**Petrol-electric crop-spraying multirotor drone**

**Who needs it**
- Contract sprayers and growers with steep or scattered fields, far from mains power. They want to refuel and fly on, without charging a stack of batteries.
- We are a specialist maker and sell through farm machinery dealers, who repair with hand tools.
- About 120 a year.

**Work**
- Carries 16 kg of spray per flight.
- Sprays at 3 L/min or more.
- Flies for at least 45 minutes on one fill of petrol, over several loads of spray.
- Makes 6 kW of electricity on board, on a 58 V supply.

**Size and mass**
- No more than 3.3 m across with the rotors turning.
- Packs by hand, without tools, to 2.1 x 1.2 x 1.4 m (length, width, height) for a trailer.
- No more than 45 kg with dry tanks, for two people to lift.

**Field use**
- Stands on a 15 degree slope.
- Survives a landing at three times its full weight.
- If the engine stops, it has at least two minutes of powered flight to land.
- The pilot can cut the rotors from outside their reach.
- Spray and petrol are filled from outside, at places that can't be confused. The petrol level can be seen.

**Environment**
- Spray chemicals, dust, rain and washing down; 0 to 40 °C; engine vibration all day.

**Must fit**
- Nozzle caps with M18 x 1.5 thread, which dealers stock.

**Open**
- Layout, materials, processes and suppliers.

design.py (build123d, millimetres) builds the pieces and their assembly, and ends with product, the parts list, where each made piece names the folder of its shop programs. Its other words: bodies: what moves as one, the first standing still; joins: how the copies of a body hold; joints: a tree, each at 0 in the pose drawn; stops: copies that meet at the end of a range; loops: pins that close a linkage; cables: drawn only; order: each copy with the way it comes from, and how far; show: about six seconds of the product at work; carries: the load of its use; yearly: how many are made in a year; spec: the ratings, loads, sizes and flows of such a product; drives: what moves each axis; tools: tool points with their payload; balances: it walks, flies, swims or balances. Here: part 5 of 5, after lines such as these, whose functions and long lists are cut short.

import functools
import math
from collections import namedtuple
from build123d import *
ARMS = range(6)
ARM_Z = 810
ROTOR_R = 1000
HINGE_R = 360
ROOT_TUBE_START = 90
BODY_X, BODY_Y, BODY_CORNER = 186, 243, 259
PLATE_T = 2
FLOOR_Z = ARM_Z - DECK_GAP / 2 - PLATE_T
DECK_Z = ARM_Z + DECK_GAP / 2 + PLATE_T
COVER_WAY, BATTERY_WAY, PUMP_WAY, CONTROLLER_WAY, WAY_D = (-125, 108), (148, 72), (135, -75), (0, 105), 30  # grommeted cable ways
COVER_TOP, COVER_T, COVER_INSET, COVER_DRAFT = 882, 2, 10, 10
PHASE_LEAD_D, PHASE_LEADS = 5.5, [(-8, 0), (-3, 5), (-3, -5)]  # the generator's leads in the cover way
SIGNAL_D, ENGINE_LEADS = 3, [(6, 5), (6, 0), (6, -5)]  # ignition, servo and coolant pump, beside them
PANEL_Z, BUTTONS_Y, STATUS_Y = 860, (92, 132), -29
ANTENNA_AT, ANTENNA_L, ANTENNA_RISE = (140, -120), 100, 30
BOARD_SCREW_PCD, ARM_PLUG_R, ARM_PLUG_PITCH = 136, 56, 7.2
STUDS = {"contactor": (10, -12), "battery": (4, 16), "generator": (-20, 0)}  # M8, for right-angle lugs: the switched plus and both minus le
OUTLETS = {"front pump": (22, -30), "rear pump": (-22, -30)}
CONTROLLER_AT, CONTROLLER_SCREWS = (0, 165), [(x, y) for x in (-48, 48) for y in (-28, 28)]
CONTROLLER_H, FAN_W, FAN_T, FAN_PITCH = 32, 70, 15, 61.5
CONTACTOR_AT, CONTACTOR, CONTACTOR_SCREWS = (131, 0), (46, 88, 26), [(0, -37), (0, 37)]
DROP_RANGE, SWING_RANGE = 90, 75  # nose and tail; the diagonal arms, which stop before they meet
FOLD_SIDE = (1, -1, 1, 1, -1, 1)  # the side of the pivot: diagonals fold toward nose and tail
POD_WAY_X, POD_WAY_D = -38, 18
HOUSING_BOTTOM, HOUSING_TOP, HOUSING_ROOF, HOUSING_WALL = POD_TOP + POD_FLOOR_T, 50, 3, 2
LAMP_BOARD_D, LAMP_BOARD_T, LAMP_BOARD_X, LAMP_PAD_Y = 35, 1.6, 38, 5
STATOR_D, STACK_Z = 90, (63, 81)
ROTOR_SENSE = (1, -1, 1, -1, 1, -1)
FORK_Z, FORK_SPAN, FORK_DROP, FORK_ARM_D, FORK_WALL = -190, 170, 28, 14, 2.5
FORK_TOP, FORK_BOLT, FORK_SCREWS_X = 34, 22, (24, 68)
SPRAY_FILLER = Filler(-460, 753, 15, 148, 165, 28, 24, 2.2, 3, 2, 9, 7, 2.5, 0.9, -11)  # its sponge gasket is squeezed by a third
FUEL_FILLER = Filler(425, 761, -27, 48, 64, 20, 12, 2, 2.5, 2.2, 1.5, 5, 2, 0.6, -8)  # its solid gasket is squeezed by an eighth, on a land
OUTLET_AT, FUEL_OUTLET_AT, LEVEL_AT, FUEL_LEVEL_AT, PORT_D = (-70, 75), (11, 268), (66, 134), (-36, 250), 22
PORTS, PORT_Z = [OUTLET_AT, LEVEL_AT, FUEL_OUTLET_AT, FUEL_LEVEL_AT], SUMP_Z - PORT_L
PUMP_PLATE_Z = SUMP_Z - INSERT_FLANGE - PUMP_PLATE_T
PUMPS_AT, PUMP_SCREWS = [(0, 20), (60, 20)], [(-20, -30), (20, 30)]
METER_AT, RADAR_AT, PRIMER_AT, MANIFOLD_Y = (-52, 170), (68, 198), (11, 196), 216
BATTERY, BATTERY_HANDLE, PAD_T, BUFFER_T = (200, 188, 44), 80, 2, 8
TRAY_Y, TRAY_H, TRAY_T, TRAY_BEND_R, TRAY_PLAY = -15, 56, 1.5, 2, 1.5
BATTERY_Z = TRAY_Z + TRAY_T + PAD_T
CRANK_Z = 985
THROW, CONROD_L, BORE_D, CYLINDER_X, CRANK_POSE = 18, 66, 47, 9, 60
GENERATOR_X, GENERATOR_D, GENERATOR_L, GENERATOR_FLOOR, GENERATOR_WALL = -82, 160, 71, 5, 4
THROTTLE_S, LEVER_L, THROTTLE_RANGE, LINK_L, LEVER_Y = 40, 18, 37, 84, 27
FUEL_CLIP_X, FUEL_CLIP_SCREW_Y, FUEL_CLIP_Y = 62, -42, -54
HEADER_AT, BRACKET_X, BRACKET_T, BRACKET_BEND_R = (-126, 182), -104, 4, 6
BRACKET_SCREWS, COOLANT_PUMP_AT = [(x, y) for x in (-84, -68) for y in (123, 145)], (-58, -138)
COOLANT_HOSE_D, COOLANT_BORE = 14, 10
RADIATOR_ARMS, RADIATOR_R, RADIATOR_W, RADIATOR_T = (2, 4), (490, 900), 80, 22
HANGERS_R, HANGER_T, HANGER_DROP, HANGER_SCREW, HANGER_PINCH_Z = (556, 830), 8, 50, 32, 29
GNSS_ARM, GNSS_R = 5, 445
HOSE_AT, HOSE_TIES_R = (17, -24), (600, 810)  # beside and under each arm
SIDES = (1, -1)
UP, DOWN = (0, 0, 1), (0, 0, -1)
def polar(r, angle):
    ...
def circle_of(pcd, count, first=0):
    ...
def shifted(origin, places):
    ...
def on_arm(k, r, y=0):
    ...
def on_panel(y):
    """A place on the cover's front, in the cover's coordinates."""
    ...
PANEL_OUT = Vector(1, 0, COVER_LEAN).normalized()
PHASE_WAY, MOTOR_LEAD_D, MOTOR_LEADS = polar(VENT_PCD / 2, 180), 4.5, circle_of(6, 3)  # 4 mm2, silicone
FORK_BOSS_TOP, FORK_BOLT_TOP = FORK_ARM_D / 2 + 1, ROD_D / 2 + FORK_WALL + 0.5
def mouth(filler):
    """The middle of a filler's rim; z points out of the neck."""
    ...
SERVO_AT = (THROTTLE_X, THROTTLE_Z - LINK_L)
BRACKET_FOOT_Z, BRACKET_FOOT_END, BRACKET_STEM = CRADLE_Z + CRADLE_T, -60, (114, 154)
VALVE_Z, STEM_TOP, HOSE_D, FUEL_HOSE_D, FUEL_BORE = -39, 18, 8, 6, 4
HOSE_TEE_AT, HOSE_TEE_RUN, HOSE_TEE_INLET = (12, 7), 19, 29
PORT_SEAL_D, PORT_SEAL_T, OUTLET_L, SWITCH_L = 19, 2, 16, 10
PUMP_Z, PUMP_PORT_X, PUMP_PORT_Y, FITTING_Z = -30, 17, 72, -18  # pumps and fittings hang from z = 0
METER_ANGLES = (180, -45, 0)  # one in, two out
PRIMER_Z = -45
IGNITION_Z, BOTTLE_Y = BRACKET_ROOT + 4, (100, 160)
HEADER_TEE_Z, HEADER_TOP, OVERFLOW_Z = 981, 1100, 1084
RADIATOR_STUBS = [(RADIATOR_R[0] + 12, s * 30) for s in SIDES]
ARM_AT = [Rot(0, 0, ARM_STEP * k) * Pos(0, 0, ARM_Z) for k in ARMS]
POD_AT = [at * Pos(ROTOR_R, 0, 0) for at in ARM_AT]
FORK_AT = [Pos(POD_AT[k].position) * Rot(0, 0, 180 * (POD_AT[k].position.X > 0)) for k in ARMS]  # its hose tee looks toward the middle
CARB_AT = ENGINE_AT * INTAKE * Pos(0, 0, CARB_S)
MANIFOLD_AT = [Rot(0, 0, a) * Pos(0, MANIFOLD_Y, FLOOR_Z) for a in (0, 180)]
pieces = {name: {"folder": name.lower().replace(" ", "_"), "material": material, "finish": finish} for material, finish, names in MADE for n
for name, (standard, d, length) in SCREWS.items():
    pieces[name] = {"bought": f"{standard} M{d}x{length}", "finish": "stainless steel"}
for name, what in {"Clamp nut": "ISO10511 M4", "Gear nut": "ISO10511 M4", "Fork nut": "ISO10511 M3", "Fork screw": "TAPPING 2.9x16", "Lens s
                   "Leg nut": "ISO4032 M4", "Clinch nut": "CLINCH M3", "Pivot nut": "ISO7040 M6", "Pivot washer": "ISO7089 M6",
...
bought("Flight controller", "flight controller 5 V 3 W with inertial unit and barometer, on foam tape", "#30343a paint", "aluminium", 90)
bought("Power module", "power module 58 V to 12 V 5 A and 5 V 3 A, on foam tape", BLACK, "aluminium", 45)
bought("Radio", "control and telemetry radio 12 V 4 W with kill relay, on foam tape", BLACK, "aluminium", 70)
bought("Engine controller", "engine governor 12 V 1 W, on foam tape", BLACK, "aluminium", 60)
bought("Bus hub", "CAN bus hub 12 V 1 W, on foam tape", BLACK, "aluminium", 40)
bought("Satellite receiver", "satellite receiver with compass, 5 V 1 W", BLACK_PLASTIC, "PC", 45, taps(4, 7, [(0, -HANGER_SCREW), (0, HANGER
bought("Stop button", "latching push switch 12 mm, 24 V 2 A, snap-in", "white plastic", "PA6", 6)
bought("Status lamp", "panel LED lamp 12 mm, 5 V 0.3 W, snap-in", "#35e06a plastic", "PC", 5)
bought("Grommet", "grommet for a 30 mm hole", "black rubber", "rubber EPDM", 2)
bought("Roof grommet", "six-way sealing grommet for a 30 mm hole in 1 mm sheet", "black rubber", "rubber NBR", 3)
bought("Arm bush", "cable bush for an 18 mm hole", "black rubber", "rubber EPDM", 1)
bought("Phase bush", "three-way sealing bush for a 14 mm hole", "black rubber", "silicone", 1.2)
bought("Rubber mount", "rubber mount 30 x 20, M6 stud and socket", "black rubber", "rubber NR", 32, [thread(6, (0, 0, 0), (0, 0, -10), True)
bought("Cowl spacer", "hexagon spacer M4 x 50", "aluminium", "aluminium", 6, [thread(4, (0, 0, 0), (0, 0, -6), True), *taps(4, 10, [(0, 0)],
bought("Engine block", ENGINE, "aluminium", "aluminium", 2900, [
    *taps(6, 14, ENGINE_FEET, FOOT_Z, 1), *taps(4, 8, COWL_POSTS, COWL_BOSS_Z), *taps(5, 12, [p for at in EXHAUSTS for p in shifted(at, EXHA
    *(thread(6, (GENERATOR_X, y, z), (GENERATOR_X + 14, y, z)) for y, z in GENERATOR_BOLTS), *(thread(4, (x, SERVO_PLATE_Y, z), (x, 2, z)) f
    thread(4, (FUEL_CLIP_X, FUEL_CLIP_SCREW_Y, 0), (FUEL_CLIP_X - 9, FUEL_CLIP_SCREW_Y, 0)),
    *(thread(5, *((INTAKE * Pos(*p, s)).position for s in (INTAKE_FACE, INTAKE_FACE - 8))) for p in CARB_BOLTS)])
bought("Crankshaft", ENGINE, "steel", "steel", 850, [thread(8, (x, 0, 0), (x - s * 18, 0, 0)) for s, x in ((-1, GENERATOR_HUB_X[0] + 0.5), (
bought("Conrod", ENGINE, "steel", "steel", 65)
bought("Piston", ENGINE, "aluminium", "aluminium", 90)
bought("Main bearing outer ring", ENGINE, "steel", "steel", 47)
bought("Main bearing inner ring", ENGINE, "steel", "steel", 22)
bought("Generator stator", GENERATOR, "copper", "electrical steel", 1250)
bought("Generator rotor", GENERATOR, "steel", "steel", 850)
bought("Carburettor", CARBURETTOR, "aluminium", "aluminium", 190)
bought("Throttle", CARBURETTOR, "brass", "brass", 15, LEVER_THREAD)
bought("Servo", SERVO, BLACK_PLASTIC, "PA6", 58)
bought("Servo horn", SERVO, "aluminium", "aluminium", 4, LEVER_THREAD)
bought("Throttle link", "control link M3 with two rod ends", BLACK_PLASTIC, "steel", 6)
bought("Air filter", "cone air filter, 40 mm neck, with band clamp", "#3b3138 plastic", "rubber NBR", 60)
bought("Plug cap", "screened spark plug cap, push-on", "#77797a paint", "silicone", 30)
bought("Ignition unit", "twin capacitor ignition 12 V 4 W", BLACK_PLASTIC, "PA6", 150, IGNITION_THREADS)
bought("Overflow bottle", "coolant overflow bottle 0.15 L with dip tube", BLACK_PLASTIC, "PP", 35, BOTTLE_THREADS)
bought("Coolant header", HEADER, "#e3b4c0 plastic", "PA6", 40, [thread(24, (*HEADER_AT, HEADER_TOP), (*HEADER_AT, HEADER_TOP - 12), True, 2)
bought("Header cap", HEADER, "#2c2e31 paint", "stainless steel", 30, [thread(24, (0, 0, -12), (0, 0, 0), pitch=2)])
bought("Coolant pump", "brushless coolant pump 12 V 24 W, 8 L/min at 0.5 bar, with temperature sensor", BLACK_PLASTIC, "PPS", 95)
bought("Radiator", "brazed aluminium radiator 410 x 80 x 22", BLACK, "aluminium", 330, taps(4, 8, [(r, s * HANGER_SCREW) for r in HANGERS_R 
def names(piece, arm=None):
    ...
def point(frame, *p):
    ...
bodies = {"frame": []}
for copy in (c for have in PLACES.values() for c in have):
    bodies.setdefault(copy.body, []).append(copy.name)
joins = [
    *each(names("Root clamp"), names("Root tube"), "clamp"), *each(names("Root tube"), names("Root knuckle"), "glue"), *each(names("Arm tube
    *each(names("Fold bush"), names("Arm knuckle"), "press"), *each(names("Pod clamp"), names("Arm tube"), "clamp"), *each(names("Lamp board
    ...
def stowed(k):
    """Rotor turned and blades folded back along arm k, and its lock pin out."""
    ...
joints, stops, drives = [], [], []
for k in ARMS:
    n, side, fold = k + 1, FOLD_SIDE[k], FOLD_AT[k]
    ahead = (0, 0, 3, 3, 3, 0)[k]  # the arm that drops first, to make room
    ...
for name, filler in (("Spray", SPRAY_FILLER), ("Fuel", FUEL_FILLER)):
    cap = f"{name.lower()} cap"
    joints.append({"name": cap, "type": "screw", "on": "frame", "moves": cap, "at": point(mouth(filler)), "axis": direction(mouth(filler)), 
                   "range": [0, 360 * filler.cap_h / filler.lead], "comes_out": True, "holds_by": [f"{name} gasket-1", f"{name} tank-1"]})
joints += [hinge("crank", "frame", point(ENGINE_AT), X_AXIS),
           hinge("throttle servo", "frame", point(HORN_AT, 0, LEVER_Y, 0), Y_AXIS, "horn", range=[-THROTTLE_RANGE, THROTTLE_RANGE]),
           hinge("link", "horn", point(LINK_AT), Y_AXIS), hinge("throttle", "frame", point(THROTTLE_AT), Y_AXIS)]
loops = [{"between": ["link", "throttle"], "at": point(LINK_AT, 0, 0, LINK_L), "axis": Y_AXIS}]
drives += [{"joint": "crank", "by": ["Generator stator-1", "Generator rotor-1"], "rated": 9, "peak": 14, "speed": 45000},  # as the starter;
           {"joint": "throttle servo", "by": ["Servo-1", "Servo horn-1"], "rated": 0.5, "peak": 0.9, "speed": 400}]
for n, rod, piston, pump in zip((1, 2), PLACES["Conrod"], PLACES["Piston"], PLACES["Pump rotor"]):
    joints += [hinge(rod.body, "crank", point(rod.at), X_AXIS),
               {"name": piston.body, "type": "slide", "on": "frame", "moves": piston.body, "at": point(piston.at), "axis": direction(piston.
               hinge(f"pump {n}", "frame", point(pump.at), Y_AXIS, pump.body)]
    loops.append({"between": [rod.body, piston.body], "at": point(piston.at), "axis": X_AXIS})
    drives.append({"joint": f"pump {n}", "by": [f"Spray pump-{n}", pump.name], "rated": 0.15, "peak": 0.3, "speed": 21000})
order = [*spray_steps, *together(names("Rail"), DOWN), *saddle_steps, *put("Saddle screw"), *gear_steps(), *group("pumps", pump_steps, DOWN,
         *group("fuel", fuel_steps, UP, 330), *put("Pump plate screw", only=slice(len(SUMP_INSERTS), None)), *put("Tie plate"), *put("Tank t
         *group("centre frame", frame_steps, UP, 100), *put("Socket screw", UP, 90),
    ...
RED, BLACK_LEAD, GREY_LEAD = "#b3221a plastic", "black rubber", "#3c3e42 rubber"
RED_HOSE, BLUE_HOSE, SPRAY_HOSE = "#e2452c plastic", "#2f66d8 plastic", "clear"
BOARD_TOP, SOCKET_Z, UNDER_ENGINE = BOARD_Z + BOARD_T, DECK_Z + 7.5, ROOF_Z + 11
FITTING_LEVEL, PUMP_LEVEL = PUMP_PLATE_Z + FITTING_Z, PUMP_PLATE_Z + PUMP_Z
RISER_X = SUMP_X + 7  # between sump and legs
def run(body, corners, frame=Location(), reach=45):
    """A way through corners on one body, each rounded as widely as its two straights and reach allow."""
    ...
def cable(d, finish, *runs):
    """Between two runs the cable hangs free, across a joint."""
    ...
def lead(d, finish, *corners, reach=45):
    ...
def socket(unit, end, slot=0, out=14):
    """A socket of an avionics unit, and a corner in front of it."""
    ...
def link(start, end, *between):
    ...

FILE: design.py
def arm_cables(k):
    arm, at, pod = f"arm {k + 1}", ARM_AT[k], POD_AT[k]
    esc_x, esc_z, phase_z, fold_x = -26, HOUSING_BOTTOM + 6, HOUSING_BOTTOM + 10, HINGE_R - ROTOR_R

    def through_arm(d, finish, start, y, z, rise_x):
        """Along the root tube in two slack coils, which the fold draws out; through the fold, and up into the pod."""
        coils = [(130 + 20 * i, *shifted((y, z), [polar(14, 90 * i)])[0]) for i in range(8)]
        way = [(ROOT_TUBE_START + 14, y, z), *coils, (HINGE_R - 62, y, z), (HINGE_R - 45, y, z)]
        root = run("frame", [*start, *(point(at, *p) for p in way)])
        return cable(d, finish, root, run(arm, [(fold_x + 70, y, z), (rise_x, y, z), (rise_x, y, esc_z), (esc_x, y, esc_z)], pod))

    leads = []
    for s, finish in zip(SIDES, (RED, BLACK_LEAD)):
        plug = [(*on_arm(k, ARM_PLUG_R, s * ARM_PLUG_PITCH / 2), z) for z in (BOARD_TOP, ARM_Z)]
        leads.append(through_arm(4.2, finish, plug, s * 2.4, 0, POD_WAY_X - 3))
    sx, sy = (1, 1, -1, -1, -1, 1)[k], (1, 1, 1, -1, -1, -1)[k]
    over_edge = [(sx * 38, sy * 49, z) for z in (SOCKET_Z + PLATE_T, ARM_Z + 10)]
    entry = [] if k % 3 else [point(at, 62, 0, 5)]
    leads.append(through_arm(3, GREY_LEAD, [*socket("Flight controller", sy, sx, 11), *over_edge, *entry, point(at, 84, 0, 5)], 0, 5, POD_WAY_X + 2))
    leads += [cable(MOTOR_LEAD_D, BLACK_LEAD, run(arm, [(esc_x, 2 * y, phase_z), (x, y, phase_z + 3), (x, y, STACK_Z[0] - 2.5)], pod, 9)) for x, y in shifted(PHASE_WAY, MOTOR_LEADS)]
    leads += [cable(1.5, finish, run(arm, [(esc_x, y, esc_z), (POD_WAY_X + 3, y, esc_z), (POD_WAY_X + 3, y, 0), (LAMP_BOARD_X, y, 0)], pod)) for y, finish in ((-LAMP_PAD_Y, RED), (LAMP_PAD_Y, BLACK_LEAD))]
    return leads


def spray_hoses(k):
    """From a manifold, slack past the fold, along the arm and down the rod to the tee; from there to both nozzles."""
    arm, fork, side = f"arm {k + 1}", FORK_AT[k], FOLD_SIDE[k]
    start = [[(26, 0, 0), (215, 2, 0), (235, -150, 0), (270, -185, -12)], *([(s * 12, 17, 0), (s * 12, 48, 0), (s * 90, 62, -8), (s * 140, 62, -45)] for s in SIDES)][k % 3]
    tee_x, tee_z = FORK_BOLT_TOP + HOSE_TEE_AT[1], FORK_Z + FORK_BOLT
    along = [point(ARM_AT[k], r, side * HOSE_AT[0], HOSE_AT[1] - sag) for r, sag in ((HINGE_R + 75, 36), (HINGE_R + 112, 0), (ROTOR_R - 110, 0))]
    down = [point(fork, tee_x, 0, z) for z in (-92, tee_z + HOSE_TEE_INLET)]
    hoses = [cable(HOSE_D, SPRAY_HOSE, run("frame", start, MANIFOLD_AT[k // 3] * Pos(0, 0, FITTING_Z)), run(arm, along + down))]
    for s in SIDES:
        z = tee_z + HOSE_TEE_AT[0]
        hoses.append(cable(HOSE_D, SPRAY_HOSE, run(arm, [(tee_x, s * HOSE_TEE_RUN, z), (tee_x, s * 32, z), (0, s * FORK_SPAN / 2, z), (0, s * FORK_SPAN / 2, FORK_Z - FORK_DROP + STEM_TOP)], fork)))
    return hoses


CONTACTOR_Z, CONTACTOR_SIDE, CONTACTOR_END = FLOOR_Z - 19, CONTACTOR_AT[0] + CONTACTOR[0] / 2, CONTACTOR_AT[1] + CONTACTOR[1] / 2


def supply_cables():
    high, main_d = ARM_Z + 17, 9.5
    minus_way, plus_way = shifted(BATTERY_WAY, circle_of(main_d + 1, 2, 120))
    plug_x, plug_y, plug_z = BATTERY[0] / 2 + 16, TRAY_Y + 81, BATTERY_Z + 20
    way_y, side_y = CONTROLLER_WAY[1], CONTROLLER_AT[1] - 36

    def to_stud(name):
        return [(*STUDS[name], z) for z in (high, BOARD_TOP)]

    leads = [lead(main_d, RED, (plug_x, plug_y - 5, plug_z), (BODY_X, plug_y - 5, plug_z), (BODY_X, 0, CONTACTOR_Z), (CONTACTOR_SIDE, 0, CONTACTOR_Z)),
             lead(main_d, RED, (CONTACTOR_SIDE - 8, CONTACTOR_END, CONTACTOR_Z), (*plus_way, CONTACTOR_Z), (*plus_way, high), *to_stud("contactor")),
             lead(main_d, BLACK_LEAD, (plug_x, plug_y + 5, plug_z), (*minus_way, plug_z), (*minus_way, high), *to_stud("battery")),
             lead(7, RED, (CONTROLLER_AT[0] + 56, 150, CONTACTOR_Z), (118, 150, CONTACTOR_Z), (118, CONTACTOR_END, CONTACTOR_Z)),
             lead(7, BLACK_LEAD, (3, side_y, CONTACTOR_Z), (3, way_y, CONTACTOR_Z), (3, way_y, high), *to_stud("generator")),
             lead(4, BLACK_LEAD, (-5, side_y, CONTACTOR_Z), (-5, way_y, CONTACTOR_Z), (-5, way_y, high + 4), (-62, 36, high + 4), (-62, 36, SOCKET_Z + 8), (-110, 72, SOCKET_Z + 8), *socket("Power module", 1, -1, 40)[::-1]),
             lead(2, BLACK_LEAD, (-FAN_W / 2, 186, 744), (-70, 186, 744), (-70, 186, 768), (CONTROLLER_AT[0] - 56, 186, 768))]
    for u, v in PHASE_LEADS:
        x, y, z = COVER_WAY[0] + u, COVER_WAY[1] + v, CRANK_Z + 1.2 * v
        leads.append(lead(PHASE_LEAD_D, BLACK_LEAD, (GENERATOR_X - 12, 56, z), (-62, 56, z), (-62, 100 + v, z), (x, y - 4, z - 30), (x, y, 915), (x, y, 750), (-98, 165 + 1.4 * v, 762), (CONTROLLER_AT[0] - 56, 165 + 1.4 * v, 765)))
    for i, ((x, y), outlet) in enumerate(zip(PUMPS_AT, (OUTLETS["rear pump"], OUTLETS["front pump"]))):
        way = (PUMP_WAY[0] + 5 * i - 2.5, PUMP_WAY[1] - 5)
        leads.append(lead(4.5, BLACK_LEAD, (*outlet, BOARD_TOP), (*outlet, high - 5 * i), (82, -50, high - 5 * i), (*way, high - 5 * i), (*way, 740), (RISER_X, -146 - 5 * i, 740), (RISER_X, -146 - 5 * i, 490),
                          (x + 12, y - 95, PUMP_LEVEL), (x + 12, y - 62, PUMP_LEVEL)))
    return leads


def signal_cables():
    def panel(y):
        return [tuple(Vector(0, 0, DECK_Z) + on_panel(y) - PANEL_OUT * depth) for depth in (16, 30)]

    x, y = shifted(COVER_WAY, ENGINE_LEADS)[1]

    def to_engine(slot, *corners):
        start, way = socket("Engine controller", -1, slot, 16 + 4 * slot), shifted(COVER_WAY, ENGINE_LEADS)[slot + 1]
        return lead(SIGNAL_D, GREY_LEAD, *start, (-90, *start[1][1:]), (*way, SOCKET_Z), (*way, UNDER_ENGINE + 4), *corners, reach=12)

    def to_sensor(i, level, *corners):
        way, side = (PUMP_WAY[0] + 3.2 * i - 5, PUMP_WAY[1] + 3), (RISER_X - 2, 199 + 3.2 * i)
        return lead(3, GREY_LEAD, *socket("Bus hub", 1, i // 2 - 1 + 0.3 * (i % 2) - 0.15), (*way, SOCKET_Z), (*way, 733), (*side, 733), (*side, level), *corners)

    def to_pump(i, x_, y_):
        way, side = (PUMP_WAY[0] + 3.2 * i - 5, PUMP_WAY[1] + 6.5), -157 - 3.2 * i
        return lead(3, GREY_LEAD, *socket("Bus hub", 1, 0.3 * i - 0.15, 11), (*way, SOCKET_Z), (*way, 729), (RISER_X, side, 729), (RISER_X, side, 490), (x_ - 12, y_ - 100, PUMP_LEVEL - 7), (x_ - 12, y_ - 62, PUMP_LEVEL - 7))

    servo = (SERVO_AT[0] + 30, 4, CRANK_Z + SERVO_AT[1])
    pump = (COOLANT_PUMP_AT[0] - 24, COOLANT_PUMP_AT[1], BRACKET_FOOT_Z + 16)
    receiver = run(f"arm {GNSS_ARM + 1}", [(GNSS_R - 4, 48, -10), (GNSS_R - 14, 18, HANGER_DROP - 18), (GNSS_R - 14, 14, HANGER_DROP)], ARM_AT[GNSS_ARM])
    enable_way = shifted(BATTERY_WAY, [polar(9, 30)])[0]
    riser = (PUMP_WAY[0] + 8, PUMP_WAY[1] + 4)
    to_receiver = run("frame", [*socket("Bus hub", 1, 1, 8), (*riser, SOCKET_Z), (*riser, 760), (200, -130, 760), (*on_arm(GNSS_ARM, HINGE_R - 30, 75), 760)], reach=18)
    return [link(socket("Power module", 1, out=28), socket("Flight controller", 1, out=22)), link(socket("Flight controller", -1, out=22), socket("Radio", -1, -1, 16)),
            link(socket("Radio", -1, 1), socket("Bus hub", 1, 1.1, 20)), link(socket("Power module", 1, 1), socket("Engine controller", 1, 1), (-60, 70, SOCKET_Z + 4), (50, 118, SOCKET_Z + 4), (50, 211, SOCKET_Z)),
            cable(3, GREY_LEAD, to_receiver, receiver), link(panel(BUTTONS_Y[1]), socket("Engine controller", 1, out=22), (60, 219, SOCKET_Z + 6)),
            link(panel(BUTTONS_Y[0] - 2), socket("Radio", 1, out=24)), link([(*ANTENNA_AT, COVER_TOP - z) for z in (9, 24)], socket("Radio", -1), (131, -66, COVER_TOP - 24)),
            link(panel(BUTTONS_Y[0] + 2), [(CONTACTOR_SIDE + out, 34, CONTACTOR_Z + 6) for out in (0, 16)], (146, 82, DECK_Z + 2), (*enable_way, DECK_Z - 18), (*enable_way, CONTACTOR_Z + 6)),
            link(panel(STATUS_Y), socket("Flight controller", -1, 0.2, 28), (90, -50, SOCKET_Z + 10)),
            lead(3, GREY_LEAD, *socket("Engine controller", 1, -1), (x - 3, 211, SOCKET_Z), (x - 3, y + 8, SOCKET_Z), (x - 3, y + 8, FLOOR_Z - 14), (-80, 140, FLOOR_Z - 14), (CONTROLLER_AT[0] - 56, 140, FLOOR_Z - 14), reach=11),
            to_engine(-1, (x, 126, IGNITION_Z - 12), (x, 126, IGNITION_Z)), to_engine(0, (-95, 50, UNDER_ENGINE), (servo[0] + 16, 4, UNDER_ENGINE), (servo[0] + 16, *servo[1:]), servo),
            to_engine(1, (x, 60, UNDER_ENGINE), (x, pump[1] + 40, UNDER_ENGINE), (x, pump[1] + 40, pump[2]), (x, *pump[1:]), pump),
            lead(3, GREY_LEAD, (-55, 46, 1002), (-55, 86, 1002), (-118, 102, 1002), (-118, 130, 1002), (-118, 130, IGNITION_Z + 58)),
            to_sensor(0, 441, (*LEVEL_AT, 441), (*LEVEL_AT, PORT_Z - SWITCH_L)), to_sensor(1, 440, (40, 172, 408), (*METER_AT, 408), (*METER_AT, PUMP_PLATE_Z - 28)),
            to_sensor(2, PUMP_PLATE_Z - 8, (RADAR_AT[0] + 28, 205, PUMP_PLATE_Z - 8)), to_sensor(3, 440, (*FUEL_LEVEL_AT, 440), (*FUEL_LEVEL_AT, PORT_Z - SWITCH_L)),
            *(to_pump(i, *at) for i, at in enumerate(PUMPS_AT))]


def pump_hoses():
    def meter(i, out):
        return [(*shifted(METER_AT, [polar(r, METER_ANGLES[i])])[0], FITTING_LEVEL) for r in (28, 28 + out)]

    def pump(i, s, out):
        x, y = PUMPS_AT[i]
        return [(x + s * PUMP_PORT_X, y + PUMP_PORT_Y + v, PUMP_LEVEL) for v in (0, out)]

    def suction(i, out):
        return pump(i, 1, out)[::-1]

    def delivery(i, out):
        return pump(i, -1, out)

    def manifold(i):
        return [point(MANIFOLD_AT[i], x, 0, FITTING_Z) for x in (-RISER_X, -26)]

    nipple, outlet_z, under = point(CARB_AT, 26.5, -24, 33), PORT_Z - OUTLET_L, PUMP_LEVEL - 30
    primer_x, primer_y, primer_z = *PRIMER_AT, PUMP_PLATE_Z + PRIMER_Z
    past_pulley = [(FUEL_CLIP_X + FUEL_HOSE_D / 2 + 1.5, FUEL_CLIP_Y, CRANK_Z + z) for z in (-62, 50)]  # through the clip, behind the pulley's plane
    return [lead(HOSE_D, SPRAY_HOSE, (*OUTLET_AT, outlet_z), (*OUTLET_AT, 418), (-106, 120, 426), *meter(0, 30)[::-1]),
            lead(HOSE_D, SPRAY_HOSE, *meter(1, 22), *suction(0, 22)), lead(HOSE_D, SPRAY_HOSE, *meter(2, 40), (60, 162, PUMP_LEVEL - 8), *suction(1, 62)),
            lead(HOSE_D, SPRAY_HOSE, *delivery(0, 30), (-RISER_X, 135, 440), (-RISER_X, MANIFOLD_Y, 480), *manifold(0)),
            lead(HOSE_D, SPRAY_HOSE, *delivery(1, 30), (70, 126, under), (RISER_X, 110, under), (RISER_X, -MANIFOLD_Y + 40, 480), (RISER_X, -MANIFOLD_Y, 600), *manifold(1)),
            lead(FUEL_HOSE_D, SPRAY_HOSE, (*FUEL_OUTLET_AT, outlet_z), (*FUEL_OUTLET_AT, primer_z), (primer_x, primer_y + 48, primer_z)),
            lead(FUEL_HOSE_D, SPRAY_HOSE, (primer_x, primer_y - 16, primer_z), (primer_x, primer_y - 42, primer_z), (RISER_X, 182, primer_z - 6), (RISER_X, 228, 450), (RISER_X, 228, 735), (100, 255, 780),
                 (100, 255, UNDER_ENGINE + 3), (104, FUEL_CLIP_Y + 30, UNDER_ENGINE + 3), (104, FUEL_CLIP_Y, CRANK_Z - 66), *past_pulley, (nipple[0], -44, nipple[2] - 44), (nipple[0], -44, nipple[2]), nipple)]


def engine_hoses():
    """The coolant goes from the pump through header, one radiator, both cylinders and the other radiator; then the overflow and the two plug leads."""
    def stub(s, z, out):
        return [(s * CYLINDER_X + 56 + u, s * 100, CRANK_Z + z) for u in (0, out)]

    def pump(x, out):
        return [(COOLANT_PUMP_AT[0] + x, COOLANT_PUMP_AT[1] - 26 - v, BRACKET_FOOT_Z + 14) for v in (0, out)]

    def to_radiator(k, s, *corners):
        r, y = RADIATOR_STUBS[SIDES.index(s)]
        return cable(COOLANT_HOSE_D, RED_HOSE, run("frame", corners), run(f"arm {k + 1}", [(r - 55, 1.3 * y, 16), (r, y, 16), (r, y, 14 - HANGER_DROP)], ARM_AT[k]))

    x, y = HEADER_AT
    left, right = RADIATOR_ARMS
    over_cradle = BRACKET_FOOT_Z + 13
    return [lead(COOLANT_HOSE_D, BLUE_HOSE, *pump(-12, 48), (-170, -180, 905), (-258, -105, 853), (-258, 25, 853), (-205, 135, 885), (x, y, 915), (x, y, HEADER_TEE_Z - 22), reach=60),
            to_radiator(left, -1, (x, y + 22, HEADER_TEE_Z), (x, y + 75, HEADER_TEE_Z), (-184, 292, 935), (-190, 296, 890)),
            to_radiator(left, 1, *stub(1, -22, 38), (100, 172, 900), (-150, 215, 900), (-195, 250, 865)),
            lead(COOLANT_HOSE_D, BLUE_HOSE, *stub(1, 22, 62), (127, 72, over_cradle), (-170, 72, over_cradle), (-240, 35, 868), (-205, -75, 886), (-120, -160, 897), (85, -165, 897), *stub(-1, -22, 38)[::-1], reach=60),
            to_radiator(right, 1, *stub(-1, 22, 60), (105, -140, 925), (90, -215, 915), (0, -235, 902), (-140, -285, 890)),
            to_radiator(right, -1, *pump(12, 35), (-120, -232, 905), (-180, -262, 872)),
            lead(6, BLACK_LEAD, (x, y - 12, OVERFLOW_Z), (x, BOTTLE_Y[1], OVERFLOW_Z)),
            lead(6, BLACK_LEAD, (6, -175, 981), (130, -178, 981), (130, -172, 915), (40, -135, UNDER_ENGINE - 3), (-40, -60, UNDER_ENGINE - 3), (-158, 80, UNDER_ENGINE - 3), (-160, 134, 945), (BRACKET_X - 28, 134, 945)),
            lead(6, BLACK_LEAD, (-6, 175, 981), (-55, 175, 981), (-72, 172, UNDER_ENGINE + 2), (-118, 154, UNDER_ENGINE + 2), (-118, 154, IGNITION_Z))]


# Rails
#   58 V, always live: the generator's rectifier (105 A, 150 A fuse, 13 mm2) and the 14S battery (250 A slow fuse, isolator plug, 25 mm2) meet at the contactor's input.
#   58 V, switched: 138 A rated, 348 A peak for 20 s; from the contactor on 25 mm2 to the distribution board. The three main leads have right-angle lugs on its M8 studs.
#   Hover takes 7 kW with both tanks full and 5 kW with the spray gone; the battery makes up what the generator lacks in the first minutes, and is then charged.
#   12 V, 5 A and 5 V, 3 A: from the power module, behind the rectifier's 5 A auxiliary fuse; they travel with the CAN pair in each signal cable, and the engine controller has a cable of its own.
#   12 V, 0.1 A in each pod: from its speed controller, for the lamp board.
#   Leads end in keyed plugs or lugs, and hoses on barbs of their bore in clips; these, the studs and the harness ties are not drawn
# Drives
#   Rotors 1 to 6: a speed controller each, drawing 23 A rated and 58 A peak by a plug on the board and a 3.3 mm2 pair, with a CAN cable through the arm.
#   Three 4 mm2 phase leads carry 42 A rated and 84 A peak up to the stator. Sensorless, no brake.
#   Crank: the generator controller starts the engine, then rectifies; three 8 mm2 phase leads, a CAN cable from the engine controller, and a lead to its own fan.
#   Throttle servo, ignition unit (with its Hall pickup and two plug leads) and coolant pump (with the coolant's temperature): the engine controller, a cable each.
#   Pumps 1 and 2: their own drivers, 1.2 A; a cable each from an outlet of the board with a self-resetting fuse, and a speed lead each from the bus hub.
# Inputs
#   Flow meter, both level switches, radar and satellite receiver: the bus hub, a cable each. Radio (with a coaxial lead to its antenna) and status lamp: the flight controller.
#   The spray tank's upper float flashes the status lamp at 16 L, and the rotors can't be armed above it.
#   Stop: the contactor's enable loop runs through one button and the radio's kill relay, so that the pilot cuts rotors and pumps from outside the discs, without the flight controller.
#   The other button opens the ignition's supply at the engine controller.
cables = [*(c for k in ARMS for c in arm_cables(k) + spray_hoses(k)), *supply_cables(), *signal_cables(), *pump_hoses(), *engine_hoses()]



def running(turns, pumping):
    return {"crank": 900 * turns, **{f"rotor {k + 1}": ROTOR_SENSE[k] * 360 * (turns - 1) for k in ARMS}, "pump 1": 720 * pumping, "pump 2": 720 * pumping}


PARKED = {joint: value + (ROTOR_SENSE[k] * 360 * 7 if joint.startswith("rotor") else 0) for k in ARMS for joint, value in stowed(k).items()}
show = [{"move": {"crank": 900, "throttle servo": THROTTLE_RANGE}, "seconds": 0.7},
        {"move": {**running(3, 0), "throttle servo": 0}, "light": True, "seconds": 1.2, "steady": True},
        {"move": {**running(8, 4), "throttle servo": -THROTTLE_RANGE}, "seconds": 2.2, "steady": True},
        {"move": {joint: value for joint, value in PARKED.items() if joint.startswith(("rotor", "lock"))}, "seconds": 0.6},
        {"move": {joint: value for joint, value in PARKED.items() if joint.startswith("blade")}, "seconds": 0.6},
        {"move": {"fold 1": DROP_RANGE, "fold 4": DROP_RANGE}, "seconds": 0.8},
        {"move": {f"fold {k + 1}": SWING_RANGE for k in ARMS if k % 3}, "seconds": 0.9}]

product = {
    "name": "Petrol-electric crop spraying hexacopter",
    "yearly": 120,
    "pieces": pieces, "bodies": bodies, "joins": joins, "joints": joints, "stops": stops, "loops": loops, "drives": drives, "cables": cables, "order": order, "show": show,
    "balances": True,
    "tools": [{"on": "Spray tank-1", "at": [0, 20, 560], "payload_kg": 16}],
    "carries": [{"on": ["Spray tank-1"], "newtons": 160}],
    "spec": {"grams": 38000,
             "volts": 58, "watts": 6000,
             "hot": dict.fromkeys(names("Exhaust pipe") + names("Exhaust flange"), 350),
             "loads": [{"on": "Blade hub-1", "newtons": 190, "way": list(UP)}],  # one rotor's thrust at peak torque
             "flows": [{"of": liquid, "bar": 0, "in": point(mouth(filler), 0, 0, -10), "out": [*outlet, PORT_Z - OUTLET_L + 2], "bore": hose_d - 2}
                       for liquid, filler, outlet, hose_d in (("water", SPRAY_FILLER, OUTLET_AT, HOSE_D), ("petrol", FUEL_FILLER, FUEL_OUTLET_AT, FUEL_HOSE_D))]},
}
